An aerial filming and survey operator needs a six-rotor camera carrier. It flies its own fleet, carries the craft to each site in vans, and pays for every repair. Open craft take up too much shelf, and crews lose time with loose parts. The craft must therefore pack down and open out by hand with nothing taken off. A damaged propeller, motor or leg must be changed on site with hand tools and no soldering.

It comes ready to fly, except for the packs, gimbal, camera, satellite receiver and radio handset, which the operator owns. The packs have six cells and QS8 plugs. The gimbals clamp to two parallel round bars, 10 mm in diameter and 170 mm apart, and the camera needs a clear view below. Work is in dry weather, from grass, gravel and tarmac.

We expect to build 600 a year. We are a small maker of unmanned aircraft with our own machining, composites and assembly. Local suppliers do castings, mouldings, sheet metal, extrusions, turned parts, printing and circuit boards.

| Need | Target or limit |
|---|---|
| Across opposite rotors | 810 mm |
| Payload: packs, gimbal and camera | 2.5 kg |
| Drive power available at 22.2 V | 2,200 W |
| Mass without payload | 3.5 kg at most |
| Full thrust | at least 1.8 times take-off weight |
| Packed, propellers on | within 1,350 x 550 x 200 mm |
| Packing and opening | by hand, no tools |
| Clear height under the craft | at least 330 mm |
| Standing, loaded | stable on a 15 degree slope |
| Hard landing, flat ground, both sides | 3 times take-off weight |
| Propeller, motor or leg change | on site, hand tools |
| Selling price | about 2,500 euros |

---

**What each rotor has to lift**

I size everything for the heaviest craft the brief allows: 3.5 kg plus 2.5 kg, or 59 N. Each rotor then hovers at 9.8 N. Neighbouring rotors on an 810 mm circle stand 405 mm apart. A 15 inch propeller (381 mm) leaves 24 mm between discs. A 16 inch one would overlap its neighbour by 1 mm, so 15 inch it is.

I choose a bought 4114 outrunner of 320 rpm/V, driving the propeller directly. That is 0.03 N m per ampere. If half the electrical power reaches the air, hover takes about 116 W. At some 70 turns a second that is at most 0.26 N m, against a rating of 0.35 N m. Each 40 A speed controller is limited to 17 A, which gives 0.5 N m, the motor's peak. At 377 W per motor I estimate 21.5 N of thrust. That is my load case for the arms.

Six motors at 17 A draw 102 A. This settles the 8 AWG battery leads and suits the 110 A rating of the operator's QS8 plug.

**Getting six arms onto a van shelf**

Open, the propellers sweep 1,191 by 1,082 mm. The length fits the shelf and the width does not. Folding all six arms would need two more pivots and locks and would put the legs' load through a joint. Arms that drop like an umbrella would swing into the legs and camera. So the left and right arms stay clamped and carry the legs, and the other four swing flat alongside them.

The pivots sit 38.5 mm from the centre. Folding by the full 60 degrees would leave the rotor axes 33 mm from the fixed arm, and the pods are 48 mm wide. I stop at 57 degrees, which leaves 52.5 mm. The blades are turned along their arms first, so the propellers stay on.

All arms lie between two 2 mm plates, 32 mm apart. Price decides the material. One craft uses 4.1 m of tube besides its plates. Carbon would be about ten times as stiff but costs several times as much, which tells against it at 2,500 euros with six drives. I use phenolic laminate in a carbon-black finish, routed for plates and sawn for tubes.

The arm tube is 25 mm outside and 23 mm inside. At full thrust the moment at the lock collar is 21.5 N x 307 mm = 6.6 N m. Over a section modulus of 435 mm³ that is 15 MPa, or about 45 MPa if the dowel hole there triples it locally. Whether the drilled tube bears that for years has to be shown by load cycles. Stiffness is the price I pay. With a modulus of 7 GPa the arm bends about 5 mm beyond the collar at full thrust. With 0.27 kg at its end it rings near 20 Hz. The rotors pass through that rate as they spin up, and the flight controller's filters must allow for it. If they can't in test flights, the arms need carbon tube.

**A pivot that drags and a lock that can't slip**

Each folding tube is bonded and pinned on an aluminium root plug, which turns on a hard-anodised sleeve. The pivot bolt clamps the sleeve between the plates, so the sleeve's length sets the squeeze on a disc spring above and below the plug. The springs press with 960 N. On two nylon washers with friction of 0.2 at 6.3 mm radius, that gives 2.4 N m of drag. A folded arm held nose down needs about 1.0 N m, so it stays put while the washers keep their thickness. The springs are pressed by only 0.25 mm, so each stack must be gauged, and the drag measured again once the nylon has settled.

A collar on the tube, 59.5 mm out from the pivot, carries a solid tongue that swings into a jaw. Lift loads the lock with 21.5 x 366.5 / 59.5 = 132 N, and the pivot with 111 N, well under the springs' 960 N. A plain friction clamp would let go if its screw worked loose. Instead an M5 wing screw enters a recess 4.5 mm deep in the tongue. Seven turns lift it 5.6 mm and free the arm. A spring under its head is meant to stop it from turning by itself, which a vibration test must confirm.

At 2,400 a year, the plugs, collars and jaw blocks justify their own extrusion dies. Fits, bores and holes are then machined. Die-casting tools would not pay back.

**Standing over a camera**

Two legs hinge under the outer clamps of the fixed arms. Fixed legs would break the 200 mm packed height. Mine are 398.5 mm from hinge to skid and splay 13.5 degrees, which puts the arm axis 435 mm above the ground and the skids 418 mm apart. They fold outward to level.

In the hard landing each leg takes 3 x 59 / 2 = 88 N, at 93 mm beside its hinge: 8.2 N m. A wedge-ended steel bolt in a tapered notch holds this, about 10 mm from the hinge, so it sees some 820 N. Its flanks slope 8 degrees, flat enough for friction to keep it in, and its spring takes up wear. A knob on either side withdraws it. The leg tube sees about 18 MPa, bending and compression together, where it leaves the fork. The fork bolt's holes could triple that to 54 MPa, so the landing test must include them.

The clamps above the legs are laser-cut aluminium, so that the screws keep their pull. The inner ones are moulded nylon.

**Pods, payload and wires**

A pod is a glass-filled nylon body and cap, moulded once for all six positions. The halves stand 0.6 mm apart, so their four screws pinch the tube. A moulded peg enters a hole in the tube and keeps the motor upright. The speed controller hangs below the motor on its own plate.

The 10 mm rails, 170 mm apart, hang in four rubber grommets. They carry a tray, and two small plates on top give a second place for packs.

Two supply leads and a signal lead run inside each tube. A folding arm's leads leave through a grommet and lie on the plug's round post. They have 13 mm of slack for the 10 mm that folding takes. Each arm plugs into a central power board through the opening in the top plate.

**Building and mending it**

The lower plate takes the rails, electronics, leg brackets and lower clamps first. The fixed tubes follow, then the folding arms with their springs and lock blocks. The top plate closes the body, and the centre ring and pivot bolts go on. Legs, tray, pods and propellers come last.

A propeller comes off with two screws. A motor lifts off with its plate by four; two cable ties are cut and renewed, and its leads unplug at the speed controller. A leg comes off at its hinge pin. A folding arm is different: the top plate has to come off, and the tube is replaced with its bonded plug and collar. That is a workshop job.

**Against the brief**

- 810 mm across rotors: met, 2 x 405 mm.
- 2.5 kg payload: to be tested. The estimated thrust covers it, but the rails, tray and grommets are not proven.
- 2,200 W: not shown. The motors' peak allows 6 x 17 A x 22.2 V = 2,264 W, but their steady 12 A only 1,598 W. Whether the propellers draw 17 A, and how long the motors bear it, has to be measured.
- Mass: my budget is 2.72 kg (1,020 g frame, 470 g legs, rails and tray, six drives of 205 g). An estimate piece by piece comes nearer 3.1 kg. Both are under 3.5 kg; to be weighed.
- Thrust: about 2.2 times the weight at 6 kg by estimate; to be tested.
- Packed size: met without payload, 1,191 x 458 mm and about 130 mm high, within 1,350 x 550 x 200 mm.
- By hand: met, with four wing screws and two latches.
- Clear height: met, 365 mm under the aerial tips, the lowest point with no payload hung below, against 330 mm.
- Camera's view: clear straight down between the skids. How wide a lens misses them has to be worked out with the operator's gimbals.
- Slope: met. Even with the centre of mass at arm height, it tips sideways at 25 degrees, against 15.
- Hard landing: to be tested. A landing on one skid end can break the skid: 88 N there gives some 105 MPa at the tee. It needs a thicker wall or a stronger tube.
- Changes on site: met for propeller, motor and leg.
- Price: not costed; parts and assembly must be priced before release. Laminate, extrusions and one set of pod moulds for all arms serve it.

One other weak spot stays open: the motors are open to dust, and gravel sites have plenty. Their air windows need a fine mesh, and their heat must then be checked.

**Bare blades and an unfused pack**

The propellers have no guards. I therefore have the flight controller set to hold all six motors off from plugging in until the pilot, standing clear, arms them at the handset, and again after landing.

The common motor supply has no fuse, because one that blew would drop the craft, but a short in an arm's leads could start a fire. So each arm has its own 30 A fuse, soldered on the power board beside the sockets, well above the 17 A that its speed controller lets through. Renewing one is a workshop job. Nothing breaks a short ahead of these fuses, so the battery leads still need a sleeve where they pass the lower plate. Before release, two things have to be tested: that a fuse breaks the short circuit of a full pack, and that the craft can land on the other five rotors.

design.py (build123d, millimetres) builds the pieces and their assembly, and ends with product, the parts list, where each made piece names the folder of its shop programs. Its other words: bodies: what moves as one, the first standing still; joins: how the copies of a body hold; joints: a tree, each at 0 in the pose drawn; stops: copies that meet at the end of a range; springs: their two ends; cables: drawn only; order: each copy with the way it comes from, and how far; show: about six seconds of the product at work; carries: the load of its use; yearly: how many are made in a year; spec: the ratings, loads, sizes and flows of such a product; drives: what moves each axis; tools: tool points with their payload; balances: it walks, flies, swims or balances. Part 1 of 3:

FILE: design.py
"""Folding carbon hexacopter, 810 mm: two fixed and four folding arms between two plates, on two folding legs."""

from math import cos, radians, sin, sqrt, tan

from build123d import *


# ---- Layout. Heights are counted from the arms' axes; the nose points to -y.
ROTOR_R = 405
PIVOT_R = 38.5
FOLD = 57
GAP = 32  # between the centre plates
PLATE_T = 2
DECK = GAP / 2 + PLATE_T
TUBE_D, TUBE_BORE = 25, 23
TUBE_START, TUBE_END = 31, 371  # of a fixed arm, from the centre
DRAFT, PIN_DRAFT = 1, 0.6
SPLIT = 0.3  # each half of a clamp stops so far short of the tube's axis
CLEAR = {2.5: 2.7, 3: 3.2, 4: 4.2}  # close clearance holes
TAP_DRILL = {2.5: 2.05, 3: 2.5, 4: 3.3, 5: 4.2}
PITCH = {2.5: 0.45, 3: 0.5, 4: 0.7, 5: 0.8}
CORNER_R = 1.2  # of routed outlines
DOWEL_D, DOWEL_L, DOWEL_PLAY = 3, 5, 0.05  # pins that clock the arm tubes; the play is in the tube's wall

# ---- Centre plates: quarter outlines, and half windows along their radius
PLATE_NOSE = [(38.5, 124.5), (32.5, 118)]
TOP_OUTLINE = [(126, 24), (122, 32), (113.5, 38), (80.5, 95), (80, 100.5), *PLATE_NOSE]
LOWER_OUTLINE = [(126, 25), (99.5, 71), (109, 89.5), (105, 102), (77.5, 102), *PLATE_NOSE]
LARGE_WINDOW = [(68, 7.5), (82.5, 14), (87.5, 11.5), (87.5, 7), (86, 5)]
SHORT_WINDOW = [(70.5, 8.6), *LARGE_WINDOW[1:]]  # beside a broaching nut it starts 2.5 further out
SMALL_WINDOW = [(59, 4), (71, 5), (81, 10.5), (84.5, 8.5), (84.5, 4), (83, 2)]
SADDLE_WINDOW = [(3.5, 3), (2, 7)]
LEAD_HOLE = 25  # across the flats of the lower plate's octagon
SPARE_R, SPARE_TOP_D, SPARE_LOWER_D = 59, 5, 3
TIE_HOLES_Y, TIE_HOLE_D = (44, 90, 112), 2
LOCK_SIGHT_D = 7.5
EAR_HOLE_X = 71.5

# ---- Centre ring and arm pivots
RING_OUTLINE = [(41.5, 18), (23, 40.5), (14.5, 40.5), (10.5, 36)]
RING_OPENING = [(28.5, 12), (16, 25.5)]
RING_RECESS = [(29, 5), (42, 16)]  # half, along y
RING_T, RING_RECESS_DEPTH, RING_CHAMFER = 3.5, 1, 0.4
RING_SPARE, RING_SPARE_D, RING_NUT_D = (28.5, 24.5), 4.5, 6.2
RING_SLOT = (21, 5)
SLEEVE_D, SLEEVE_PLAY = 8, 0.06  # hard anodised and greased
SLEEVE_PILOT_D, SLEEVE_PILOT_L, SLEEVE_PILOT_PLAY = 6, 1.8, 0.1  # it stands in both plates
WASHER_D, WASHER_BORE, WASHER_T, SHIM_T = 16, 8.4, 1.6, 0.5
DISC_BORE, DISC_T, DISC_FITTED = 8.2, 0.9, 1  # 1.25 high when free: 960 N, and a drag of 2.4 N m on the two nylon washers
PLUG_H = GAP - 2 * (DISC_FITTED + SHIM_T + WASHER_T)
PLUG_POST_R, PLUG_WALL, PLUG_WAIST, PLUG_FLARE, PLUG_FILLET = 8, 4.2, 10, 16, 1
PLUG_SHOULDER, PLUG_NECK, PLUG_SPIGOT, PLUG_BORE, PLUG_DOWEL = 20, 24, 20, 19, 34
GUARD_HOLE, GUARD_PANEL, GUARD_BORE, GUARD_D, GUARD_FLANGE = 12, 1.5, 8, 16, 2  # the leads' grommet
BOND = 0.25  # epoxy gap, on the diameter

# ---- Clamps of the fixed arms
INNER_SADDLES_X = (35.5, 72)
OUTER_SADDLES_X = (102, 121.5)
SADDLE_PITCH, SADDLE_W, SADDLE_BAND, SADDLE_WEB, SADDLE_BOSS_R = 33, 8, 3, 2.4, 3.2
LEG_SADDLE_W, LEG_SADDLE_T = 39, 6
HEAD_HOLE_D = 5  # the first outer clamp is screwed shut, metal on metal, before the top plate goes over its heads

# ---- Arm locks
LOCK_R, LOCK_SIDE, LOCK_PITCH = 98, 21.5, 19
LOCK_TURNS, LOCK_TURNS_OUT = 7, 17  # to free the arm, and to take the screw out
BLOCK_L, BLOCK_FRONT, BLOCK_BACK, BLOCK_CORNER, BLOCK_CHAMFER = 25, 5.5, 10.5, 4, 1
BLOCK_TAP, BLOCK_DRILL = 7.5, 9.5
JAW_UNDER, JAW_OVER = 0.05, 0.15  # play round the tongue
COLLAR_L, COLLAR_R, COLLAR_BORE = 22, 14.5, 25.1
COLLAR_PAD, COLLAR_PAD_H = 16.3, 5  # folded stop
TONGUE_TOP, TONGUE_T, TONGUE_PAST = -1, 8, 5.5
TONGUE_ROOT, JAW_STOCK = 15.5, 0.3  # tongue and jaw are milled out of their extrusions
RECESS_D, RECESS_DEPTH = 5.5, 4.5
LOCK_SCREW_L = 25
LOCK_HEAD_Z = TONGUE_TOP - RECESS_DEPTH + LOCK_SCREW_L
# A spring under each wing screw's head presses with 18 N, so that the screw stays where it is turned to
LOCK_SPRING_D, LOCK_SPRING_WIRE, LOCK_SPRING_COILS, LOCK_SPRING_FREE, LOCK_SPRING_FITTED, LOCK_SPRING_BORE = 7.6, 0.8, 9, 26, 12, 8.2
LOCK_SPRING_Z = LOCK_HEAD_Z - LOCK_SPRING_FITTED

# ---- Small battery plates
SHELF_X, SHELF_T, SHELF_LIFT, SHELF_PITCH = 85.5, 1.2, 5, (53, 54)
SHELF_OUTLINE = [(27, 0), (27, 10), (24.5, 13), (24.5, 17), (29.5, 22), (29.5, 44), (22, 50), (16, 50), (11, 45.5)]
SHELF_SLOT_X, SHELF_SLOT_PITCH, SHELF_WINDOW_Y = 21.5, 35, 35.5
SHELF_WINDOW = [(14, 1.5), (11, 4), (5.5, 4), (4, 2)]
SHELF_SPARE_Y = 42
STRAP_SLOT_W = 2.4
STRAP_SLOT = [(0, 6), (-3, 10)]  # half of its centre line
PRESS_NUT_HOLE, PRESS_NUT_D, PRESS_NUT_H = 4.2, 5.6, 1.5

# ---- Rails and battery tray
RAIL_X, RAIL_Z, RAIL_D, RAIL_BORE, RAIL_L = 85, -45, 10, 8, 300
HANGER_Y, HANGER_T, HANGER_R, HANGER_BORE, HANGER_W, HANGER_PITCH = 92, 5, 12, 18, 21, 15
HANGER_WINDOW, HANGER_WINDOW_Z, HANGER_TAP, HANGER_DRILL = 9, 14, 7.5, 9.5
GROMMET_R, GROMMET_FLANGE, GROMMET_SQUEEZE = 10, 2.5, 0.6
TRAY_Y, TRAY_T, TRAY_CLAMP_Y = 5, 1.5, 36.5
TRAY_CLAMP_H, TRAY_CLAMP_T, TRAY_CLAMP_R, TRAY_CLAMP_EAR, TRAY_CLAMP_SLIT = 10, 6, 8, 5, 1
TRAY_OUTLINE = [(100, 0), (100, 25), (103, 29), (103, 41), (94, 49), (72, 49), (68, 45.5), (53, 45.5), (49, 48.5),
                (27, 48.5), (23, 44), (17, 44), (13, 47)]
TRAY_SLOTS_X, TRAY_WINDOW_X = (12, 35, 95), 66
TRAY_WINDOW = [(17, 4), (15, 6.5), (5, 6.5), (3, 5)]

# ---- Pods, counted from the rotor's axis, +x outward
SLEEVE_START, SLEEVE_RING_R, SLEEVE_MOUTH, MOUTH_R = -74, 14.7, -26, 7.5
SLEEVE_SECTION = [(15, 0), (14.8, 8), (9, 15)]
END_RIB_X, END_RIB_T, END_RIB_SECTION = -71.4, 2.3, [(19, 0), (18.8, 7), (10, 16)]
SLEEVE_TAPER = (0.8, 0.7)  # of its width and height, left at the mouth
POD_SCREWS_X, POD_SCREW_Y, POD_BOSS_R, POD_BOSS_DEPTH, POD_RIB = (-67, -36), 18, 3.5, 10, 3.6
EAR_WEB = [(-46, 14), (-38, 20.5), (-33.5, 20), (-26.5, 12)]  # ties the cap's low bosses to its wall, under the motor plate
POD_SCREW_L, POD_WASHER_D, POD_WASHER_T = 16, 6, 0.5
PEG_X, PEG_D, PEG_H, PEG_PLAY = -52, 4, 1.6, 0.1  # in a hole of the tube: the motor stands upright and the pod can't slide off
NOSE_SCREW = (24, 19)
FRAME_OUTLINE = [(-35, 21), (-17, 24), (28, 24), (40, 19), (47.5, 8)]
FRAME_OPENING = [(-26, 14), (-24, 20.2), (-16.5, 21.5), (22, 21.5), (28, 19.4)]
FRAME_BOTTOM, FRAME_TOP, FRAME_WALL_START, FRAME_TAPER = -5, 4, -31.5, 0.1
FRAME_SEAM_AT, FRAME_SEAM = (-21, 23.4), 0.7
RIM_RELIEF_X, RIM_RELIEF = -10, 0.3  # the motor plate follows the cap as it closes on the tube
NOSE_TOP, NOSE_CREST = 11, [(31.5, 18.5), (37.2, 15.5), (43, 6.3)]
NOSE_CHIN_Z, NOSE_CHIN = -3, [(39, 17.8), (46, 7.3)]
NOSE_WALL, NOSE_ROOM = 2, [(27.6, 19.4), (37.7, 16), (43.9, 6.6)]
LEDGE_Z, LEDGE_AT, LEDGE, LEDGE_PLAY = 0.8, (-20.5, 19.5), (1.5, 5), 0.4  # under the controller plate
CONTROLLER_PLATE_OUTLINE = [(-22, 19.5), (-7, 19.5), (-7, 11), (5, 11), (5, 19.5), (20, 19.5), (21.5, 21.7), (26.7, 21.7)]
TIES_X, TIE_W, TIE_T = (-14, 16), 2.5, 1
INSERT_HOLE, INSERT_L = 3.5, 4  # the insert's knurl is 0.4 larger than its hole, and melts in; drawn plain
MOTOR_PLATE_OUTLINE = [(-25.5, 12.5), (-33, 15.2), (-39.3, 15.2), (-39.3, 21), (-35, 21.5), (-17, 24), (27.5, 24)]
MOTOR_SPACINGS, MOTOR_SPACING, MOTOR_RELIEF_D = (16, 27), 25, 9  # motor face: M3 at 16, 19, 25 and 27
PHASE_HOLE, PHASE_HOLE_AT = (8, 9), (-1.5, 15.5)
MOTOR_Z = FRAME_TOP + PLATE_T
ESC, ESC_AT, ESC_PAD = (50, 25, 8), (1, -2.5), (40, 16, 1)

# ---- Motor: 4114 outrunner, heights from its mounting face
MOTOR_R, MOTOR_H, MOTOR_FLOOR, MOTOR_RIM = 22.5, 30, 4, 7
CAN_Z, CAN_BORE_R, MAGNET_R, MAGNETS, MAGNET_W = (7.5, 22.5), 21.4, 20.6, 22, 4  # N42SH magnets in a mild steel can, on 0.2 laminations
STATOR_R, STATOR_Z, STATOR_H, STATOR_HUB_R, STATOR_YOKE_R, TEETH, TOOTH_W = 20.3, 8, 14, 6.5, 10, 24, 1.9
COIL_R, COIL_OVERHANG = 18.6, 2
SHAFT_D, BEARING_D, BEARING_W, BEARINGS_Z = 4, 9, 4, (2, 20)
CLIP_T, CLIP_GROOVE = 0.6, 3.2

# ---- Propeller, 15 x 5.5 in, and its adapter
ADAPTER_D, ADAPTER_H, ADAPTER_GROOVES, ADAPTER_GROOVE, ADAPTER_BORE = 18, 9, (3, 6), (0.8, 0.3), 4.1
PROP_PITCH, PROP_HUB = 12, (24, 19, 3)  # propeller seat: 4 mm pilot, two M3 at 12
BLADE = [  # radius, leading edge y and z, trailing edge y and z, thickness
    (10, 9, 1.5, -9, 1.4, 2.4), (20, 10, 4.5, -9.6, 1, 2.6), (32, 12.3, 9, -11.4, 0.6, 2.8), (48, 14.4, 11.4, -14.4, 0.5, 2.7),
    (70, 15.5, 10.8, -16.3, 1, 2.5), (100, 15.5, 8.8, -14.6, 1.8, 2.1), (130, 14.5, 7.2, -11, 2.6, 1.7), (160, 13, 6.4, -6.8, 3.6, 1.4),
    (180, 11.7, 6.8, -4.2, 4.8, 1.1), (191, 10.8, 7.4, -2.8, 5.7, 0.9)]
PROP_R, PROP_TIP_R = 190.5, (9.5, 3)  # rounding of the tip's leading and trailing corners

# ---- Legs, counted from the hinge, down the leg
HINGE_X, HINGE_Z, SPLAY = 116, -34, 13.5
LUG_T, LUG_R, LUG_HEEL, LUG_NOSE_Z, LUG_BACK_Z, LUG_FILLET = 10, 11.7, (12, 6.5), 8.5, 6, 2.6
BRACKET_W, BRACKET_T, BRACKET_EDGE, BRACKET_FILLET = 40, 4, 4, 6.5
HINGE_D, HINGE_PLAY, HINGE_TAP, HINGE_DRILL, HINGE_WASHER_D, HINGE_WASHER_T = 6, 0.03, 6.5, 8, 9, 0.8
FORK_TIP, FORK_TIP_R, FORK_NECK_D, FORK_FLATS, FORK_FLATS_END, FORK_SLOT, FORK_FLOOR = 8, 8, 24, 22, 24.5, 10.2, 12.5
FORK_NECK, FORK_D, FORK_SEAT, FORK_END, FORK_BOLT = 18, 28, 31.5, 51, 41
FORK_STEP_X, FORK_STEP_R = 6, 2.55  # room for the lug's nose
STOP_PLAY = 0.02
BOLT_D, BOLT_PLAY, BOLT_GUIDE, BOLT_POCKET = 9, 0.04, 13, 6.5  # the latch bolt, in a reamed bore of the fork
WEDGE_TIP, WEDGE_W, WEDGE_ANGLE, WEDGE_CHAMFER = 7.7, 5.4, 8, 0.5
NOTCH_ROOT, NOTCH_R, NOTCH_RELIEF, LATCH_TAKE_UP = 6.2, 2.55, 0.1, 0.5  # the wedge follows wear
LATCH_D, LATCH_BOND, LATCH_SLOT, LATCH_Z, LATCH_TRAVEL, LATCH_L, LATCH_STUD = 4, 0.05, 5.1, 16, 4.5, 22.4, 4.5
LATCH_SLOT_ENDS = (LATCH_Z - LATCH_TAKE_UP + (LATCH_SLOT - LATCH_D) / 2, LATCH_Z + LATCH_TRAVEL - (LATCH_SLOT - LATCH_D) / 2)
LATCH_RELIEF = (2.3, 1)
KNOB_D, KNOB_RIM, KNOB_TOP_D = 7, 2, 4.5
SPRING_D, SPRING_WIRE, SPRING_COILS, SPRING_FREE, SPRING_BORE, SPRING_SEAT = 5, 0.5, 8, 16.5, 5.5, 30.3
BOLT_END = FORK_FLOOR + BOLT_GUIDE
SPRING_FITTED = SPRING_SEAT - BOLT_END + BOLT_POCKET
LEG_TUBE_L = 349
TEE_R, TEE_H, TEE_SEAT, TEE_WALL, TEE_FOOT_R = 14.5, 41, 18, 3, 10.8
TEE_BOLTS, TEE_BOSS_R, TEE_BOSS_X, TEE_SLIT = (14.5, 32), 4.3, 14.8, (1.2, 26)
TEE_WEB, TEE_BOND = 6, 0.1  # epoxy gap at the seat, on the diameter
SKID_D, SKID_BORE, SKID_L = 16, 14, 450
CAP_D, CAP_L, CAP_END, CAP_GROOVES, CAP_GROOVE_R, CAP_SQUEEZE = 27, 33, 4, (11, 21), 1.2, 0.8
LEG_L = FORK_SEAT + LEG_TUBE_L + TEE_SEAT
ARM_Z = CAP_D / 2 + LEG_L * cos(radians(SPLAY)) - HINGE_Z

# ---- Power hub, flight controller and aerial
HUB, HUB_R, BOARD_T, HUB_PITCH, HUB_LIFT = (56, 50), 14, 1.6, 30.5, 6
HUB_Z = -GAP / 2 + HUB_LIFT
HUB_TOP = HUB_Z + BOARD_T
HUB_SIDE_SOCKET, HUB_END_SOCKET = (22.5, 9), 21.5  # inside the centre ring's opening, where fingers reach them
FUSE, HUB_SIDE_FUSE, HUB_END_FUSE = (10.1, 3.1, 3.1), (16.5, 6), (15.5, 20.5)  # one for each arm, beside the sockets
HUB_BATTERY_PADS = [(0, -6.5), (0, 6.5)]
HUB_BATTERY_HOLE, HUB_ARM_HOLE, HUB_TAP_HOLE = 4.5, 1.8, 0.8
HUB_TAP_Y = -14.5  # supply and voltage sense for the flight controller
HUB_GIMBAL_Y = 14.5  # supply for the owner's gimbal
HEADER_PITCH = 2.54
SOCKET, SOCKET_NOSE, SOCKET_PITCH, SOCKET_PIN, SOCKET_MATED = (10.2, 5.2, 4), (8.6, 3.8, 6), 5, (1.6, 2.4), 15.5  # XT30
SOCKET_GRIP = 0.04  # the sprung pins' grip is drawn at the nose
CONTROLLER, CONTROLLER_PORT_X = (32, 32, 8), 6.7
DAMPER, DAMPER_AT = (7, 7, 6), (9.5, 8)  # four of them carry the flight controller at about 35 Hz, half the rotors' rate in hover
CONTROLLER_Z = HUB_TOP + DAMPER[2]
AERIAL_FOOT, AERIAL_D, AERIAL_L, AERIAL_WAY = (14, 10, 8), 3, 75, (0.7, 0.35, -0.6)

# ---- Plugs under the lower plate
PLUG, PLUG_PITCH, PLUG_PIN_D, PLUG_AT = (13, 34, 26), 13, 8, (-59, -23)  # QS8, on edge, its mouth to the nose
PLUG_TIES_Y, PLUG_TIE_W, PLUG_TIE_T, PLUG_GROOVE = (-11, -20), 3.6, 1.2, 1
GIMBAL_PLUG, GIMBAL_PLUG_AT = (6, 3, 14), (0, 122, -19)  # JST RCY

ON_BASE = (Align.CENTER, Align.CENTER, Align.MIN)
UNDER = (Align.CENTER, Align.CENTER, Align.MAX)


def turned(x, y, angle):
    a = radians(angle)
    return x * cos(a) - y * sin(a), x * sin(a) + y * cos(a)


def both_sides(half):
    """An outline from its half above the x axis, anticlockwise."""
    return [(x, -y) for x, y in half] + half[::-1]


def four_quarters(quarter):
    """An outline from its first quarter, anticlockwise."""
    quarter = [p for p in quarter if p[1]]
    upper = quarter + [(-x, y) for x, y in quarter[::-1]]
    return upper + [(x, -y) for x, y in upper[::-1]]


def four(x, y):
    return [(x, y), (-x, y), (-x, -y), (x, -y)]


def rounded(points, radius=CORNER_R):
    with BuildSketch(mode=Mode.PRIVATE) as outline:
        Polygon(*points, align=None)
        fillet(outline.vertices(), radius)
    return outline.sketch


def strap_slot():
    with BuildSketch(mode=Mode.PRIVATE) as slot:
        with BuildLine():
            FilletPolyline(*[(x, -y) for x, y in STRAP_SLOT[::-1]], *STRAP_SLOT, radius=STRAP_SLOT_W)
            offset(amount=STRAP_SLOT_W / 2)
        make_face()
    return slot.sketch


# The arms: name, direction, sense of the rotor (1 anticlockwise), direction of its blades
ARMS = [("right", 0, 1, 93), ("left", 180, -1, 87), ("rear right", 60, -1, -27), ("rear left", 120, 1, 27),
        ("front left", 240, 1, -29), ("front right", 300, -1, 28)]
FOLDING = [(name, angle, 1 if angle % 180 < 90 else -1) for name, angle, _, _ in ARMS[2:]]  # and the side of its lock
PIVOTS = [turned(PIVOT_R, 0, angle) for _, angle, _ in FOLDING]
LOCKS = [turned(LOCK_R, side * LOCK_SIDE, angle) for _, angle, side in FOLDING]
LOCK_SCREWS = [turned(LOCK_R + way * LOCK_PITCH / 2, side * LOCK_SIDE, angle) for _, angle, side in FOLDING for way in (-1, 1)]
INNER_SCREWS = [p for x in INNER_SADDLES_X for p in four(x, SADDLE_PITCH / 2)]
OUTER_SCREWS = [p for x in OUTER_SADDLES_X for p in four(x, SADDLE_PITCH / 2)]
SHELF_HOLES = four(SHELF_PITCH[0] / 2, SHELF_PITCH[1] / 2)
SHELF_SCREWS = [(side * SHELF_X + x, y) for side in (1, -1) for x, y in SHELF_HOLES]
HANGER_SCREWS = [(x + way * HANGER_PITCH / 2, y) for x, y in four(RAIL_X, HANGER_Y) for way in (-1, 1)]
TRAY_SCREWS = [(x + way * HANGER_PITCH / 2, y) for x, y in four(RAIL_X, TRAY_CLAMP_Y) for way in (-1, 1)]
HUB_TAP_PADS = [(n * HEADER_PITCH, HUB_TAP_Y) for n in (-1, 0, 1)]
HUB_GIMBAL_PADS = [(n * HEADER_PITCH / 2, HUB_GIMBAL_Y) for n in (-1, 1)]
HUB_SCREWS = four(HUB_PITCH / 2, HUB_PITCH / 2)
# Each arm's socket and its angle; it lies on the far side of the hub, so that the leads arch through the ring and have slack
HUB_SOCKETS = [(four(*HUB_SIDE_SOCKET)[2], 90), (HUB_SIDE_SOCKET, 270), ((0, -HUB_END_SOCKET), 0),
               (four(*HUB_SIDE_SOCKET)[3], 90), ((0, HUB_END_SOCKET), 180), (four(*HUB_SIDE_SOCKET)[1], 270)]
PLUG_TIE_HOLES = [(PLUG_AT[0] + way * (PLUG[0] / 2 - PLUG_GROOVE + PLUG_TIE_T / 2), y) for y in PLUG_TIES_Y for way in (-1, 1)]
SLEEVE_SCREWS = [(x, way * POD_SCREW_Y) for x in POD_SCREWS_X for way in (-1, 1)]
NOSE_SCREWS = [(NOSE_SCREW[0], way * NOSE_SCREW[1]) for way in (-1, 1)]
MOTOR_SCREWS = [turned(MOTOR_SPACING / 2, 0, 45 + 90 * k) for k in range(4)]
PROP_SCREWS = [(way * PROP_PITCH / 2, 0) for way in (-1, 1)]
BRACKET_SCREWS = [(x - HINGE_X, way * SADDLE_PITCH / 2) for x in OUTER_SADDLES_X for way in (-1, 1)]


def centre_plate(quarter, opening, side_window, holes):
    with BuildPart() as plate:
        with BuildSketch():
            add(rounded(four_quarters(quarter), 2))
            add(rounded(opening, 2), mode=Mode.SUBTRACT)
            with PolarLocations(0, 2, 90):
                add(rounded(both_sides(LARGE_WINDOW)), mode=Mode.SUBTRACT)
            with Locations(*[Rot(0, 0, angle) for angle in (30, 150, 210, 330)]):
                add(rounded(both_sides(side_window)), mode=Mode.SUBTRACT)
            with Locations(*[Rot(0, 0, angle) for _, angle, _ in FOLDING]):
                add(rounded(both_sides(SMALL_WINDOW)), mode=Mode.SUBTRACT)
            with Locations(*[(side * x, 0) for x in INNER_SADDLES_X for side in (1, -1)]):
                add(rounded(four_quarters(SADDLE_WINDOW)), mode=Mode.SUBTRACT)
        extrude(amount=PLATE_T)
        for d, places in [(CLEAR[2.5], INNER_SCREWS + OUTER_SCREWS[4:] + LOCK_SCREWS), (SLEEVE_PILOT_D, PIVOTS), *holes]:
            with Locations(*places):
                Hole(d / 2)
    return plate.part


def make_top_plate():
    return centre_plate(TOP_OUTLINE, four_quarters(RING_OPENING), SHORT_WINDOW, [
        (LOCK_SPRING_BORE, LOCKS), (PRESS_NUT_HOLE, SHELF_SCREWS), (HEAD_HOLE_D, OUTER_SCREWS[:4]),
        (SPARE_TOP_D, [turned(SPARE_R, 0, 30 + 60 * k) for k in range(6)]),
        (TIE_HOLE_D, [(0, way * y) for y in TIE_HOLES_Y for way in (1, -1)])])


def make_lower_plate():
    octagon = [turned(LEAD_HOLE / 2 / cos(radians(22.5)), 0, 22.5 + 45 * k) for k in range(8)]
    return centre_plate(LOWER_OUTLINE, octagon, LARGE_WINDOW, [
        (LOCK_SIGHT_D, LOCKS), (CLEAR[2.5], HANGER_SCREWS + OUTER_SCREWS[:4]), (CLEAR[3], HUB_SCREWS), (CLEAR[4], PLUG_TIE_HOLES),
        (SPARE_LOWER_D, [turned(SPARE_R, 0, 30 + 60 * k) for k in range(6)] + four(EAR_HOLE_X, HANGER_Y))])


def make_battery_plate():
    with BuildPart() as plate:
        with BuildSketch():
            add(rounded(four_quarters(SHELF_OUTLINE)))
            with Locations((0, SHELF_WINDOW_Y), (0, -SHELF_WINDOW_Y)):
                add(rounded(four_quarters(SHELF_WINDOW)), mode=Mode.SUBTRACT)
            with Locations(*[Rot(0, 0, a) * Pos(SHELF_SLOT_X, k * SHELF_SLOT_PITCH) for a in (0, 180) for k in (-1, 0, 1)]):
                add(strap_slot(), mode=Mode.SUBTRACT)
        extrude(amount=SHELF_T)
        with Locations(*SHELF_HOLES):
            Hole(CLEAR[3] / 2)
        with Locations(*four(SHELF_PITCH[0] / 2, SHELF_SPARE_Y)):
            Hole(TIE_HOLE_D / 2)
    return plate.part


def make_battery_tray():
    with BuildPart() as tray:
        with BuildSketch():
            add(rounded(four_quarters(TRAY_OUTLINE), 2))
            with Locations((TRAY_WINDOW_X, 0), (-TRAY_WINDOW_X, 0)):
                add(rounded(four_quarters(TRAY_WINDOW)), mode=Mode.SUBTRACT)
            with Locations(*[Rot(0, 0, a) * Location((x, 0), 0 if k else 180) for a in (0, 180) for k, x in enumerate(TRAY_SLOTS_X)]):
                add(strap_slot(), mode=Mode.SUBTRACT)
        extrude(amount=TRAY_T)
        with Locations(*TRAY_SCREWS):
            Hole(CLEAR[2.5] / 2)
    return tray.part


def make_motor_plate():
    least, most = MOTOR_SPACINGS
    with BuildPart() as plate:
        with BuildSketch():
            add(rounded(both_sides(MOTOR_PLATE_OUTLINE)))
            with PolarLocations((least + most) / 4, 4, 45):
                SlotCenterToCenter((most - least) / 2, CLEAR[3], mode=Mode.SUBTRACT)
            with Locations(PHASE_HOLE_AT):
                RectangleRounded(*PHASE_HOLE, 2, mode=Mode.SUBTRACT)
        extrude(amount=PLATE_T)
        Hole(MOTOR_RELIEF_D / 2)
        with Locations(*SLEEVE_SCREWS[2:], *NOSE_SCREWS):
            Hole(CLEAR[2.5] / 2)
    return plate.part


def make_controller_plate():
    with BuildPart() as plate:
        with BuildSketch():
            add(rounded(both_sides(CONTROLLER_PLATE_OUTLINE)))
        extrude(amount=SHELF_T)
        with Locations(*NOSE_SCREWS):
            Hole(CLEAR[2.5] / 2)
    return plate.part


FOLDING_TUBE_START = PIVOT_R + PLUG_NECK
FIXED_TUBE_L, FOLDING_TUBE_L = TUBE_END - TUBE_START, TUBE_END - FOLDING_TUBE_START
LEG_TUBE_HOLES = (FORK_BOLT - FORK_SEAT, LEG_TUBE_L + TEE_SEAT - TEE_BOLTS[1])
# Holes in one wall, drilled in one jig: place, diameter, and 1 for the top or -1 for the underside
FIXED_TUBE_HOLES = [(OUTER_SADDLES_X[0] - TUBE_START, DOWEL_D + DOWEL_PLAY, -1), (ROTOR_R + PEG_X - TUBE_START, PEG_D + PEG_PLAY, -1)]
FOLDING_TUBE_HOLES = [(PLUG_DOWEL - PLUG_NECK, DOWEL_D + DOWEL_PLAY, 1), (LOCK_R - FOLDING_TUBE_START, DOWEL_D + DOWEL_PLAY, 1),
                      (ROTOR_R + PEG_X - FOLDING_TUBE_START, PEG_D + PEG_PLAY, -1)]


def tube(d, bore, length, cross_holes=(), wall_holes=()):
    with BuildPart() as length_of_tube:
        with BuildSketch(Plane.YZ):
            Circle(d / 2)
            Circle(bore / 2, mode=Mode.SUBTRACT)
        extrude(amount=length)
        for x in cross_holes:
            with Locations((x, 0, 0)):
                Hole(CLEAR[3] / 2)
        for x, hole, side in wall_holes:
            with Locations((x, 0, side * d / 2)):
                Cylinder(hole / 2, d / 2, mode=Mode.SUBTRACT)
    return length_of_tube.part


def make_fixed_tube():
    return tube(TUBE_D, TUBE_BORE, FIXED_TUBE_L, wall_holes=FIXED_TUBE_HOLES)


def make_folding_tube():
    return tube(TUBE_D, TUBE_BORE, FOLDING_TUBE_L, wall_holes=FOLDING_TUBE_HOLES)


def make_leg_tube():
    return tube(TUBE_D, TUBE_BORE, LEG_TUBE_L, LEG_TUBE_HOLES)


def make_skid():
    return tube(SKID_D, SKID_BORE, SKID_L)


def make_rail():
    return tube(RAIL_D, RAIL_BORE, RAIL_L)


# ---- Body fittings
def make_centre_ring():
    with BuildPart() as ring:
        with BuildSketch():
            add(rounded(four_quarters(RING_OUTLINE), 2.5))
            add(rounded(four_quarters(RING_OPENING), 2.5), mode=Mode.SUBTRACT)
        extrude(amount=RING_T)
        chamfer(ring.edges().group_by(Axis.Z)[-1], RING_CHAMFER)
        with BuildSketch(Plane.XY.offset(RING_T)):
            with PolarLocations(0, 2, 90):
                add(rounded(both_sides(RING_RECESS), 2.2))
        extrude(amount=-RING_RECESS_DEPTH, mode=Mode.SUBTRACT)
        with BuildSketch():
            with Locations((INNER_SADDLES_X[0], 0), (-INNER_SADDLES_X[0], 0)):
                SlotOverall(*RING_SLOT, rotation=90)
        extrude(amount=RING_T, mode=Mode.SUBTRACT)
        for d, places in ((CLEAR[4], PIVOTS), (RING_SPARE_D, four(*RING_SPARE)), (RING_NUT_D, INNER_SCREWS[:4])):
            with Locations(*places):
                Hole(d / 2)
    return ring.part


def make_saddle():
    """A band over a tube along x, a web, and a boss for each screw."""
    height = GAP / 2 - SPLIT
    with BuildPart() as saddle:
        with BuildSketch(Plane.XY.offset(SPLIT)):
            Rectangle(SADDLE_W, 2 * SADDLE_PITCH)
        extrude(amount=height, taper=DRAFT)
        Cylinder(TUBE_D / 2 + SADDLE_BAND, 2 * SADDLE_W, rotation=(0, 90, 0), mode=Mode.INTERSECT)
        with BuildSketch(Plane.XY.offset(SPLIT)):
            Rectangle(SADDLE_WEB, SADDLE_PITCH)
        extrude(amount=height, taper=DRAFT)
        with BuildSketch(Plane.XY.offset(SPLIT)):
            with GridLocations(0, SADDLE_PITCH, 1, 2):
                Circle(SADDLE_BOSS_R)
        extrude(amount=height, taper=DRAFT)
        Cylinder(TUBE_D / 2, 2 * SADDLE_W, rotation=(0, 90, 0), mode=Mode.SUBTRACT)
        with BuildSketch(Plane.XY.offset(SPLIT)):
            with GridLocations(0, SADDLE_PITCH, 1, 2):
                Circle(CLEAR[2.5] / 2)
        extrude(amount=height, taper=-PIN_DRAFT, mode=Mode.SUBTRACT)
    return saddle.part


def leg_saddle_outline():
    with BuildSketch(mode=Mode.PRIVATE) as outline:
        with Locations((0, -SPLIT)):
            RectangleRounded(LEG_SADDLE_W, GAP / 2 - SPLIT, 0.8, align=(Align.CENTER, Align.MAX))
        Circle(TUBE_D / 2, mode=Mode.SUBTRACT)
    return outline.sketch


def make_leg_saddle():
    """The lower half of an outer clamp: it takes the clamp screws from above and the leg bracket's from below."""
    with BuildPart() as saddle:
        extrude(leg_saddle_outline(), amount=LEG_SADDLE_T / 2, both=True)
        with Locations(Plane.XZ):
            with GridLocations(SADDLE_PITCH, 0, 2, 1):
                Hole(2.5 / 2)
            Hole(DOWEL_D / 2)
    return saddle.part


def make_outer_saddle():
    """The upper half of an outer clamp, in metal so that the screws keep their pull."""
    with BuildPart() as saddle:
        extrude(leg_saddle_outline(), amount=LEG_SADDLE_T / 2, both=True)
        with Locations(Plane.XZ):
            with GridLocations(SADDLE_PITCH, 0, 2, 1):
                Hole(CLEAR[2.5] / 2)
    return saddle.part


def rail_clamp_outline(bore=RAIL_D):
    with BuildSketch(mode=Mode.PRIVATE) as outline:
        with Locations((0, TRAY_CLAMP_EAR)):
            RectangleRounded(HANGER_W, TRAY_CLAMP_H + TRAY_CLAMP_EAR, 0.8, align=(Align.CENTER, Align.MAX))
        Circle(TRAY_CLAMP_R)
        Circle(bore / 2, mode=Mode.SUBTRACT)
        Rectangle(HANGER_W, TRAY_CLAMP_SLIT, align=(Align.MIN, Align.CENTER), mode=Mode.SUBTRACT)
    return outline.sketch


def make_rail_clamp():
    """Both tray screws pass its foot and draw on its ears; the one across the slit pinches the rail."""
    with BuildPart() as clamp:
        extrude(rail_clamp_outline(), amount=TRAY_CLAMP_T / 2, both=True)
        with Locations(Plane.XZ.offset(TRAY_CLAMP_H)):
            with GridLocations(HANGER_PITCH, 0, 2, 1):
                Hole(2.5 / 2)
                Hole(CLEAR[2.5] / 2, TRAY_CLAMP_H)
    return clamp.part


def root_plug_section(length):
    """A round post, one wall cranked to the side, and a block for the spigot."""
    side, inner, clear = TUBE_D / 2, PLUG_POST_R - PLUG_WALL, TUBE_D / 2 - PLUG_WALL
    crank = PLUG_WALL / 3
    with BuildSketch(mode=Mode.PRIVATE) as section:
        Polygon((0, -PLUG_POST_R), (PLUG_WAIST, -PLUG_POST_R), (PLUG_FLARE, -side), (length, -side), (length, side), (PLUG_SHOULDER, side),
                (PLUG_SHOULDER, -clear), (PLUG_FLARE + crank, -clear), (PLUG_WAIST + crank, -inner), (0, -inner), align=None)
        Circle(PLUG_POST_R)
        fillet(section.vertices().filter_by_position(Axis.X, PLUG_POST_R / 2, PLUG_SHOULDER), PLUG_FILLET)
    return section.sketch


def make_root_plug():
    """Bonded and pinned in a folding tube. The leads leave its bore through a grommet and lie on the round post, so that they meet no edge."""
    with BuildPart() as plug:
        extrude(root_plug_section(PLUG_NECK), amount=PLUG_H / 2, both=True)
        with BuildSketch(Plane.YZ.offset(PLUG_NECK)):
            Circle((TUBE_BORE - BOND) / 2)
        extrude(amount=PLUG_SPIGOT)
        for x, d in ((PLUG_SHOULDER + GUARD_PANEL, PLUG_BORE), (PLUG_SHOULDER, GUARD_HOLE)):
            with BuildSketch(Plane.YZ.offset(x)):
                Circle(d / 2)
            extrude(amount=PLUG_NECK + PLUG_SPIGOT, mode=Mode.SUBTRACT)
        chamfer(plug.edges().group_by(Axis.X)[-1], 0.4)
        Hole(SLEEVE_D / 2)
        with Locations((PLUG_DOWEL, 0)):
            Hole(DOWEL_D / 2)
    return plug.part


def make_pivot_sleeve():
    """The arm's journal. The pivot bolt clamps it between the plates, so its length sets the disc springs' pressure."""
    with BuildPart() as sleeve:
        Cylinder((SLEEVE_D - SLEEVE_PLAY) / 2, GAP)
        Cylinder((SLEEVE_PILOT_D - SLEEVE_PILOT_PLAY) / 2, GAP + 2 * SLEEVE_PILOT_L)
        rims = sleeve.edges().filter_by(GeomType.CIRCLE)
        chamfer(rims.filter_by(lambda rim: rim.radius > SLEEVE_PILOT_D / 2 or abs(rim.center().Z) > GAP / 2 + 1), 0.3)
        Hole(CLEAR[4] / 2)
    return sleeve.part


TONGUE_Z = TONGUE_TOP - TONGUE_T / 2
JAW_BACK, JAW_LOW, JAW_HIGH = TONGUE_PAST + STOP_PLAY, TONGUE_TOP - TONGUE_T - JAW_UNDER, TONGUE_TOP + JAW_OVER


def collar_section(stock=0):
    with BuildSketch(mode=Mode.PRIVATE) as section:
        Circle(COLLAR_R)
        with Locations((0, TONGUE_Z)):
            Rectangle(TONGUE_ROOT, TONGUE_T + 2 * JAW_STOCK, align=(Align.MIN, Align.CENTER))
            Rectangle(LOCK_SIDE + TONGUE_PAST + stock, TONGUE_T + 2 * stock, align=(Align.MIN, Align.CENTER))
        chamfer(section.vertices().group_by(Axis.X)[-1], BLOCK_CHAMFER + 2 * stock)
        Rectangle(COLLAR_PAD, COLLAR_PAD_H, align=(Align.MAX, Align.CENTER))
        Circle(COLLAR_BORE / 2 - stock, mode=Mode.SUBTRACT)
    return section.sketch


def make_lock_collar():
    """Bonded on the tube and placed by a dowel. The lock screw stands in the recess and clamps the solid tongue on the block's lower jaw."""
    with BuildPart() as collar:
        extrude(Plane.YZ * collar_section(), amount=COLLAR_L / 2, both=True)
        with Locations((0, 0, COLLAR_R)):
            Hole(DOWEL_D / 2, COLLAR_R / 2)
        with Locations((0, LOCK_SIDE, TONGUE_TOP)):
            Hole(RECESS_D / 2, RECESS_DEPTH)
    return collar.part


def lock_block_section(stock=0):
    top, back, low, high, lead = GAP / 2, JAW_BACK - stock, JAW_LOW + stock, JAW_HIGH - stock, BLOCK_CHAMFER + stock
    return [(-BLOCK_FRONT, -top), (BLOCK_BACK - BLOCK_CORNER, -top), (BLOCK_BACK, BLOCK_CORNER - top), (BLOCK_BACK, top - BLOCK_CORNER),
            (BLOCK_BACK - BLOCK_CORNER, top), (-BLOCK_FRONT, top), (-BLOCK_FRONT, high + lead), (lead - BLOCK_FRONT, high), (back, high),
            (back, low), (lead - BLOCK_FRONT, low), (-BLOCK_FRONT, low - lead)]


def make_lock_block():
    with BuildPart() as block:
        with BuildSketch(Plane.YZ):
            Polygon(*lock_block_section(), align=None)
        extrude(amount=BLOCK_L / 2, both=True)
        with Locations((0, 0, GAP / 2)):
            CounterBoreHole(5 / 2, LOCK_SPRING_BORE / 2, GAP / 2 - LOCK_SPRING_Z, GAP / 2 - TONGUE_Z)
            with GridLocations(LOCK_PITCH, 0, 2, 1):
                Hole(2.5 / 2, BLOCK_TAP)
                Hole(TAP_DRILL[2.5] / 2, BLOCK_DRILL)
        with Locations((0, 0, TONGUE_Z)):
            with GridLocations(LOCK_PITCH, 0, 2, 1):
                Cylinder(2.5 / 2, GAP / 2, align=UNDER, mode=Mode.SUBTRACT)
    return block.part


def make_lock_spring():
    with BuildPart() as spring:
        Cylinder(LOCK_SPRING_D / 2, LOCK_SPRING_FITTED, align=ON_BASE)
        Hole(LOCK_SPRING_D / 2 - LOCK_SPRING_WIRE)
    return spring.part


HANGER_H = -DECK - RAIL_Z


def hanger_outline():
    with BuildSketch(mode=Mode.PRIVATE) as outline:
        Circle(HANGER_R)
        Rectangle(HANGER_W, HANGER_H, align=(Align.CENTER, Align.MIN))
        with Locations((0, HANGER_WINDOW_Z)):
            RectangleRounded(HANGER_WINDOW, HANGER_H, 2.5, align=(Align.CENTER, Align.MIN), mode=Mode.SUBTRACT)
        Circle(HANGER_BORE / 2, mode=Mode.SUBTRACT)
    return outline.sketch


def make_rail_hanger():
    with BuildPart() as hanger:
        extrude(hanger_outline(), amount=HANGER_T / 2, both=True)
        with Locations(Plane((0, HANGER_H, 0), x_dir=(1, 0, 0), z_dir=(0, 1, 0))):
            with GridLocations(HANGER_PITCH, 0, 2, 1):
                Hole(2.5 / 2, HANGER_TAP)
                Hole(TAP_DRILL[2.5] / 2, HANGER_DRILL)
    return hanger.part


def make_rail_grommet():
    with BuildPart() as grommet:
        Cylinder(GROMMET_R, HANGER_T + 2 * GROMMET_FLANGE)
        fillet(grommet.edges().filter_by(GeomType.CIRCLE), 1.2)
        Cylinder(GROMMET_R, HANGER_T, mode=Mode.SUBTRACT)
        Cylinder(HANGER_BORE / 2, HANGER_T)
        Hole((RAIL_D - GROMMET_SQUEEZE) / 2)
    return grommet.part


# ---- Pods
TUBE_STOP = TUBE_END - ROTOR_R


def pod_bore():
    """The tube's seat, and the cone that stops it and leads the wires out."""
    with BuildPart(mode=Mode.PRIVATE) as bore:
        with BuildSketch():
            Polygon((SLEEVE_START - 1, 0), (SLEEVE_MOUTH + 1, 0), (SLEEVE_MOUTH + 1, MOUTH_R), (SLEEVE_MOUTH - 1, MOUTH_R),
                    (TUBE_STOP, TUBE_D / 2), (SLEEVE_START - 1, TUBE_D / 2), align=None)
        revolve(axis=Axis.X)
    return bore.part


def end_rib():
    """The faceted rib round the sleeve's start, above the split."""
    with BuildPart(mode=Mode.PRIVATE) as rib:
        with BuildSketch(Plane.YZ.offset(END_RIB_X)):
            Polygon(*END_RIB_SECTION, *[(-y, z) for y, z in END_RIB_SECTION[::-1]], align=None)
        extrude(amount=END_RIB_T, both=True)
        with BuildSketch(Plane.XY.offset(SPLIT)):
            with Locations((END_RIB_X, 0)):
                Rectangle(END_RIB_T, 2 * TUBE_D)
        extrude(amount=TUBE_D, taper=DRAFT, mode=Mode.INTERSECT)
    return rib.part


def sleeve_half(boss_heights):
    """The faceted half sleeve above z = 0, with its four screw bosses, still solid."""
    with BuildPart(mode=Mode.PRIVATE) as half:
        for x, (wide, high) in ((END_RIB_X, (1, 1)), (TUBE_STOP, (1, 1)), (SLEEVE_MOUTH + 0.5, SLEEVE_TAPER)):
            side = [(y * wide, z * high) for y, z in SLEEVE_SECTION]
            with BuildSketch(Plane.YZ.offset(x)):
                Polygon(*side, *[(-y, z) for y, z in side[::-1]], align=None)
        loft(ruled=True)
        with BuildSketch(Plane.YZ.offset(END_RIB_X)):
            Circle(SLEEVE_RING_R)
        extrude(amount=SLEEVE_START - END_RIB_X - 1)
        with BuildSketch(Plane.XY.offset(SPLIT)):
            with Locations((SLEEVE_START, 0)):
                Rectangle(SLEEVE_MOUTH - SLEEVE_START, 2 * TUBE_D, align=(Align.MIN, Align.CENTER))
        extrude(amount=TUBE_D, taper=DRAFT, mode=Mode.INTERSECT)
        add(end_rib())
        with BuildSketch(Plane.XY.offset(SPLIT)):  # web from the rib to the first bosses
            with Locations((END_RIB_X, 0)):
                Rectangle(POD_SCREWS_X[0] - END_RIB_X, 2 * POD_SCREW_Y - 1, align=(Align.MIN, Align.CENTER))
        extrude(amount=boss_heights[0] - SPLIT, taper=DRAFT)
        for x, height in zip(POD_SCREWS_X, boss_heights):
            with BuildSketch(Plane.XY.offset(SPLIT)):
                with Locations((x, 0)):
                    Rectangle(POD_RIB, 2 * POD_SCREW_Y)
            extrude(amount=height - SPLIT, taper=DRAFT)
            with BuildSketch(Plane.XY.offset(SPLIT)):
                with Locations((x, POD_SCREW_Y), (x, -POD_SCREW_Y)):
                    Circle(POD_BOSS_R)
            extrude(amount=height - SPLIT, taper=DRAFT)
    return half.part


def make_pod_cap():
    with BuildPart() as cap:
        add(sleeve_half((MOTOR_Z - POD_WASHER_T, FRAME_TOP)))
        with BuildSketch(Plane.XY.offset(SPLIT)):
            Polygon(*both_sides(EAR_WEB), align=None)
        extrude(amount=FRAME_TOP - SPLIT, taper=DRAFT)
        add(pod_bore(), mode=Mode.SUBTRACT)
        with Locations(*SLEEVE_SCREWS):
            Hole(CLEAR[2.5] / 2)
    return cap.part


def drawn_in(half, by):
    return [(x - by if x > 0 else x + by, y - by) for x, y in half]


def through_levels(*levels):
    """A faceted solid through half outlines, each at its height."""
    with BuildPart(mode=Mode.PRIVATE) as solid:
        for z, half in levels:
            with BuildSketch(Plane.XY.offset(z)):
                Polygon(*both_sides(half), align=None)
        loft(ruled=True)
    return solid.part


def nose_room():
    """The hollow under the nose's hood, open below and toward the motor."""
    (_, side), *front = drawn_in(NOSE_ROOM, 2 * FRAME_TAPER)
    (crest_back, crest_side), *crest_front = NOSE_CREST
    foot = [(NOSE_ROOM[0][0], side - 1.5), *front]
    roof = [(crest_back - NOSE_WALL * 0.75, crest_side - NOSE_WALL), *drawn_in(crest_front, NOSE_WALL / 3)]
    room = through_levels((FRAME_BOTTOM, NOSE_ROOM), (FRAME_TOP, [(NOSE_ROOM[0][0], side), *front]))
    return room + through_levels((FRAME_TOP, foot), (NOSE_TOP - NOSE_WALL, roof))


def make_pod_body():
    """The lower half sleeve, the open frame under the motor plate, and the hooded nose. The cap stands off at all four screws, so each pinches the tube."""
    parting, rim = Plane.XY.offset(-SPLIT), drawn_in(FRAME_OUTLINE, FRAME_TAPER)
    ear_x, ear_y = CONTROLLER_PLATE_OUTLINE[-1]
    with BuildPart() as pod:
        add(through_levels((FRAME_BOTTOM, rim[:3] + NOSE_CHIN), (NOSE_CHIN_Z, drawn_in(FRAME_OUTLINE, FRAME_TAPER / 2)), (-SPLIT, FRAME_OUTLINE), (FRAME_TOP, rim)))
        add(through_levels((FRAME_TOP, rim[2:]), (NOSE_TOP, NOSE_CREST)))
        for height in (FRAME_BOTTOM, FRAME_TOP):
            with BuildSketch(parting):
                Polygon(*both_sides(FRAME_OPENING), align=None)
                with Locations(*both_sides([FRAME_SEAM_AT])):
                    Rectangle(FRAME_SEAM, FRAME_SEAM, rotation=45)
            extrude(amount=abs(height + SPLIT), dir=(0, 0, height), taper=-DRAFT, mode=Mode.SUBTRACT)
        add(nose_room(), mode=Mode.SUBTRACT)
        with Locations((RIM_RELIEF_X, 0, FRAME_TOP - RIM_RELIEF)):
            Box(2 * TUBE_D, 2 * TUBE_D, NOSE_TOP, align=(Align.MAX, Align.CENTER, Align.MIN), mode=Mode.SUBTRACT)
        with BuildSketch(parting):  # room for the cap
            Polygon(*both_sides([(SLEEVE_START, TUBE_D), (FRAME_WALL_START, TUBE_D), (FRAME_WALL_START, POD_SCREW_Y + 1), FRAME_OPENING[1]]), align=None)
        extrude(amount=NOSE_TOP, taper=-DRAFT, mode=Mode.SUBTRACT)
        with BuildSketch(Plane.XY.offset(LEDGE_Z)):  # seat for the controller plate's ears
            with Locations((ear_x + LEDGE_PLAY, 0)):
                RectangleRounded(2 * POD_BOSS_R, 2 * (ear_y + LEDGE_PLAY), 1, align=(Align.MAX, Align.CENTER))
        extrude(amount=FRAME_TOP - LEDGE_Z, taper=-DRAFT, mode=Mode.SUBTRACT)
        for height in (FRAME_BOTTOM, LEDGE_Z):
            with BuildSketch(parting):
                with Locations(*NOSE_SCREWS):
                    Circle(POD_BOSS_R)
                with Locations(*both_sides([LEDGE_AT])):
                    Rectangle(*LEDGE)
            extrude(amount=abs(height + SPLIT), dir=(0, 0, height), taper=DRAFT)
        add(mirror(sleeve_half((POD_BOSS_DEPTH, POD_BOSS_DEPTH)), Plane.XY, mode=Mode.PRIVATE))
        add(pod_bore(), mode=Mode.SUBTRACT)
        with BuildSketch(Plane.XY.offset(PEG_H - TUBE_D / 2)):
            with Locations((PEG_X, 0)):
                Circle(PEG_D / 2 - 0.03)
        extrude(amount=-2 * PEG_H, taper=-DRAFT)
        with BuildSketch(Plane.XY.offset(LEDGE_Z)):
            with Locations(*SLEEVE_SCREWS, *NOSE_SCREWS):
                Circle(CLEAR[2.5] / 2)
        extrude(amount=-LEDGE_Z - POD_BOSS_DEPTH, taper=-PIN_DRAFT, mode=Mode.SUBTRACT)
        with Locations(*POD_INSERTS):
            Cone(INSERT_HOLE / 2 + 0.01, INSERT_HOLE / 2 - 0.035, INSERT_L, align=ON_BASE, mode=Mode.SUBTRACT)
    return pod.part


POD_INSERTS = [(x, y, -POD_BOSS_DEPTH) for x, y in SLEEVE_SCREWS] + [(x, y, FRAME_BOTTOM) for x, y in NOSE_SCREWS]

def make_prop_adapter():
    with BuildPart() as adapter:
        Cylinder(ADAPTER_D / 2, ADAPTER_H, align=ON_BASE)
        chamfer(adapter.edges().filter_by(GeomType.CIRCLE), 0.3)
        with BuildSketch(Plane.XZ):
            with Locations(*[(ADAPTER_D / 2, z) for z in ADAPTER_GROOVES]):
                Rectangle(2 * ADAPTER_GROOVE[1], ADAPTER_GROOVE[0])
        revolve(axis=Axis.Z, mode=Mode.SUBTRACT)
        Hole(ADAPTER_BORE / 2)
        with Locations(*PROP_SCREWS):
            Hole(CLEAR[3] / 2)
    return adapter.part


# ---- Legs
BRACKET_TOP = -DECK - HINGE_Z
BRACKET_X = (OUTER_SADDLES_X[0] - HINGE_X - BRACKET_EDGE, OUTER_SADDLES_X[1] - HINGE_X + BRACKET_EDGE)
LUG_NOSE = FORK_NECK - STOP_PLAY


def wedge(r):
    """Half the width of the latch bolt's wedge, so far from the hinge."""
    return WEDGE_W / 2 + (r - WEDGE_TIP) * tan(radians(WEDGE_ANGLE))


def notch(bearing):
    """Along +x. The wedge bears on the flank on that side of it, and so holds the fork against its stop without play."""
    with BuildSketch(mode=Mode.PRIVATE) as outline:
        ends = (NOTCH_ROOT, FORK_FLOOR + 1)
        left, right = (STOP_PLAY, NOTCH_RELIEF)[::bearing]
        Polygon(*[(r, -wedge(r) - right) for r in ends], *[(r, wedge(r) + left) for r in ends[::-1]], align=None)
        fillet(outline.vertices().group_by(Axis.X)[0], NOTCH_R)
    return outline.sketch


def lug_outline():
    """A heel that stops the open leg, a nose that stops the folded one, and a tapered notch for the latch at each."""
    floor = STOP_PLAY - FORK_FLOOR
    heel = [turned(x, z, SPLAY) for x, z in ((-LUG_HEEL[0], floor), (-LUG_HEEL[1], floor), (0, floor + LUG_HEEL[1] / 3))]
    with BuildSketch(mode=Mode.PRIVATE) as lug:
        Circle(LUG_R)
        Polygon((BRACKET_X[0], BRACKET_TOP), (BRACKET_X[0], LUG_BACK_Z), *heel, (0, LUG_NOSE_Z), (LUG_NOSE, LUG_NOSE_Z), (LUG_NOSE, BRACKET_TOP), align=None)
        fillet(lug.vertices().sort_by_distance((sqrt(LUG_R**2 - LUG_NOSE_Z**2), LUG_NOSE_Z, 0))[0], LUG_FILLET)
        for angle, bearing in ((SPLAY, 1), (90, -1)):
            add(notch(bearing), rotation=angle - 90, mode=Mode.SUBTRACT)
    return lug.sketch


def make_leg_bracket():
    with BuildPart() as bracket:
        extrude(Plane.XZ * lug_outline(), amount=LUG_T / 2, both=True)
        with BuildSketch(Plane.XY.offset(BRACKET_TOP)) as flange:
            with Locations((sum(BRACKET_X) / 2, 0)):
                RectangleRounded(BRACKET_X[1] - BRACKET_X[0], BRACKET_W, 3)
            Rectangle(LUG_NOSE, LUG_T, align=(Align.MIN, Align.CENTER))
            fillet(flange.vertices().sort_by_distance((BRACKET_X[1], 0, 0))[:2], BRACKET_FILLET)
        extrude(amount=-BRACKET_T)
        with Locations(*BRACKET_SCREWS):
            Hole(CLEAR[2.5] / 2)
        with Locations(Plane.XZ):
            Hole(HINGE_D / 2)
    return bracket.part


def make_leg_fork():
    shoulder = (FORK_D - FORK_NECK_D) / 2
    with BuildPart() as fork:
        with BuildSketch(Plane.XZ):
            Polygon((0, -FORK_SEAT), ((TUBE_D + BOND) / 2, -FORK_SEAT), ((TUBE_D + BOND) / 2, -FORK_END), (FORK_D / 2, -FORK_END),
                    (FORK_D / 2, -FORK_NECK - shoulder), (FORK_NECK_D / 2, -FORK_NECK), (FORK_NECK_D / 2, FORK_TIP), (0, FORK_TIP), align=None)
        revolve(axis=Axis.Z)
        chamfer(fork.edges().group_by(Axis.Z)[0], 0.4)
        with BuildSketch(Plane.XZ):  # round ears
            with Locations((0, FORK_TIP)):
                Rectangle(FORK_D, FORK_TIP_R, align=(Align.CENTER, Align.MAX))
                RectangleRounded(FORK_NECK_D, FORK_END, FORK_TIP_R, align=(Align.CENTER, Align.MAX), mode=Mode.SUBTRACT)
        extrude(amount=FORK_D, both=True, mode=Mode.SUBTRACT)
        with Locations((0, 0, -FORK_FLOOR)):
            Box(FORK_D, FORK_SLOT, FORK_END, align=ON_BASE, mode=Mode.SUBTRACT)
        with BuildSketch(Plane.XY.offset(-FORK_NECK)):
            with Locations((FORK_STEP_X, 0)):
                RectangleRounded(FORK_D, FORK_SLOT, FORK_STEP_R, align=(Align.MIN, Align.CENTER))
        extrude(amount=FORK_END, mode=Mode.SUBTRACT)
        with BuildSketch(Plane.XY.offset(-FORK_FLATS_END)):
            with GridLocations(0, FORK_FLATS + FORK_SLOT, 1, 2):
                Rectangle(FORK_D, FORK_SLOT)
        extrude(amount=FORK_END, mode=Mode.SUBTRACT)
        with BuildSketch(Plane.XZ):
            Circle(HINGE_D / 2)
            with Locations((0, -sum(LATCH_SLOT_ENDS) / 2)):
                SlotCenterToCenter(LATCH_SLOT_ENDS[1] - LATCH_SLOT_ENDS[0], LATCH_SLOT, rotation=90)
        extrude(amount=FORK_D, both=True, mode=Mode.SUBTRACT)
        with Locations((0, 0, -SPRING_SEAT)):
            Cylinder(BOLT_D / 2, SPRING_SEAT, align=ON_BASE, mode=Mode.SUBTRACT)
        with Locations(Plane.YZ.shift_origin((0, 0, -FORK_BOLT))):
            Hole(CLEAR[3] / 2)
    return fork.part


def make_hinge_pin():
    with BuildPart() as pin:
        Cylinder((HINGE_D - HINGE_PLAY) / 2, FORK_FLATS)
        chamfer(pin.edges().filter_by(GeomType.CIRCLE), 0.3)
        for end in (Rot(), Rot(180, 0, 0)):
            with Locations(end * Pos(0, 0, FORK_FLATS / 2)):
                Hole(3 / 2, HINGE_TAP)
                Hole(TAP_DRILL[3] / 2, HINGE_DRILL)
    return pin.part


def make_latch_bolt():
    """Origin on the hinge's axis. Its round body guides the latch, and its wedge is too flat for the load to push it out."""
    d = BOLT_D - BOLT_PLAY
    with BuildPart() as bolt:
        with BuildSketch(Plane.XZ):
            half = [(wedge(WEDGE_TIP), -WEDGE_TIP), (wedge(FORK_FLOOR), -FORK_FLOOR), (d, -FORK_FLOOR), (d, -BOLT_END)]
            outline = Polygon(*half[::-1], *[(-x, z) for x, z in half], align=None)
            chamfer(outline.vertices().group_by(Axis.Y)[-1], WEDGE_CHAMFER)
        extrude(amount=d, both=True)
        Cylinder(d / 2, BOLT_END, align=UNDER, mode=Mode.INTERSECT)
        chamfer(bolt.edges().group_by(Axis.Z)[0], 0.4)
        with Locations((0, 0, -BOLT_END)):
            Cylinder(SPRING_BORE / 2, BOLT_POCKET, align=ON_BASE, mode=Mode.SUBTRACT)
        with Locations(Plane.XZ.shift_origin((0, 0, -LATCH_Z))):
            Hole((LATCH_D + LATCH_BOND) / 2)
    return bolt.part


def make_latch_pin():
    """Set in the bolt with retaining compound. Either knob, drawn down the leg, frees the hinge."""
    relief_d, relief_w = LATCH_RELIEF
    shoulder, end = LATCH_L / 2, LATCH_L / 2 + LATCH_STUD
    with BuildPart() as pin:
        with BuildSketch(Plane.XZ):
            Polygon((0, 0), (LATCH_D / 2, 0), (LATCH_D / 2, shoulder), (relief_d / 2, shoulder), (relief_d / 2, shoulder + relief_w),
                    (3 / 2, shoulder + relief_w), (3 / 2, end - 0.3), (3 / 2 - 0.3, end), (0, end), align=None)
        revolve(axis=Axis.Z)
        mirror(about=Plane.XY)
    return pin.part


def make_latch_knob():
    with BuildPart() as knob:
        with BuildSketch(Plane.XZ):
            with BuildLine():
                Polyline((KNOB_TOP_D / 2, LATCH_STUD), (3 / 2, LATCH_STUD), (3 / 2, 0), (KNOB_D / 2, 0), (KNOB_D / 2, KNOB_RIM))
                RadiusArc((KNOB_TOP_D / 2, LATCH_STUD), (KNOB_D / 2, KNOB_RIM), KNOB_D / 2)
            make_face()
        revolve(axis=Axis.Z)
    return knob.part


def make_latch_spring():
    with BuildPart() as spring:
        Cylinder(SPRING_D / 2, SPRING_FITTED, align=ON_BASE)
        Hole(SPRING_D / 2 - SPRING_WIRE)
    return spring.part


def tee_core():
    """The leg's seat, and the hollow under it that keeps the walls even."""
    with BuildPart(mode=Mode.PRIVATE) as core:
        with BuildSketch(Plane.XY.offset(TEE_SEAT)):
            Circle((TUBE_D + TEE_BOND) / 2)
        extrude(amount=TEE_H - TEE_SEAT, taper=-DRAFT / 2)
        for z, half_width in ((TEE_SEAT, TEE_R - TEE_WALL - 0.3), (SKID_D / 8, TEE_FOOT_R - TEE_WALL - 0.3)):
            with BuildSketch(Plane.XY.offset(z)):
                Ellipse(half_width, TEE_R - TEE_WALL - (TEE_SEAT - z) / 30)
        loft(ruled=True)
    return core.part
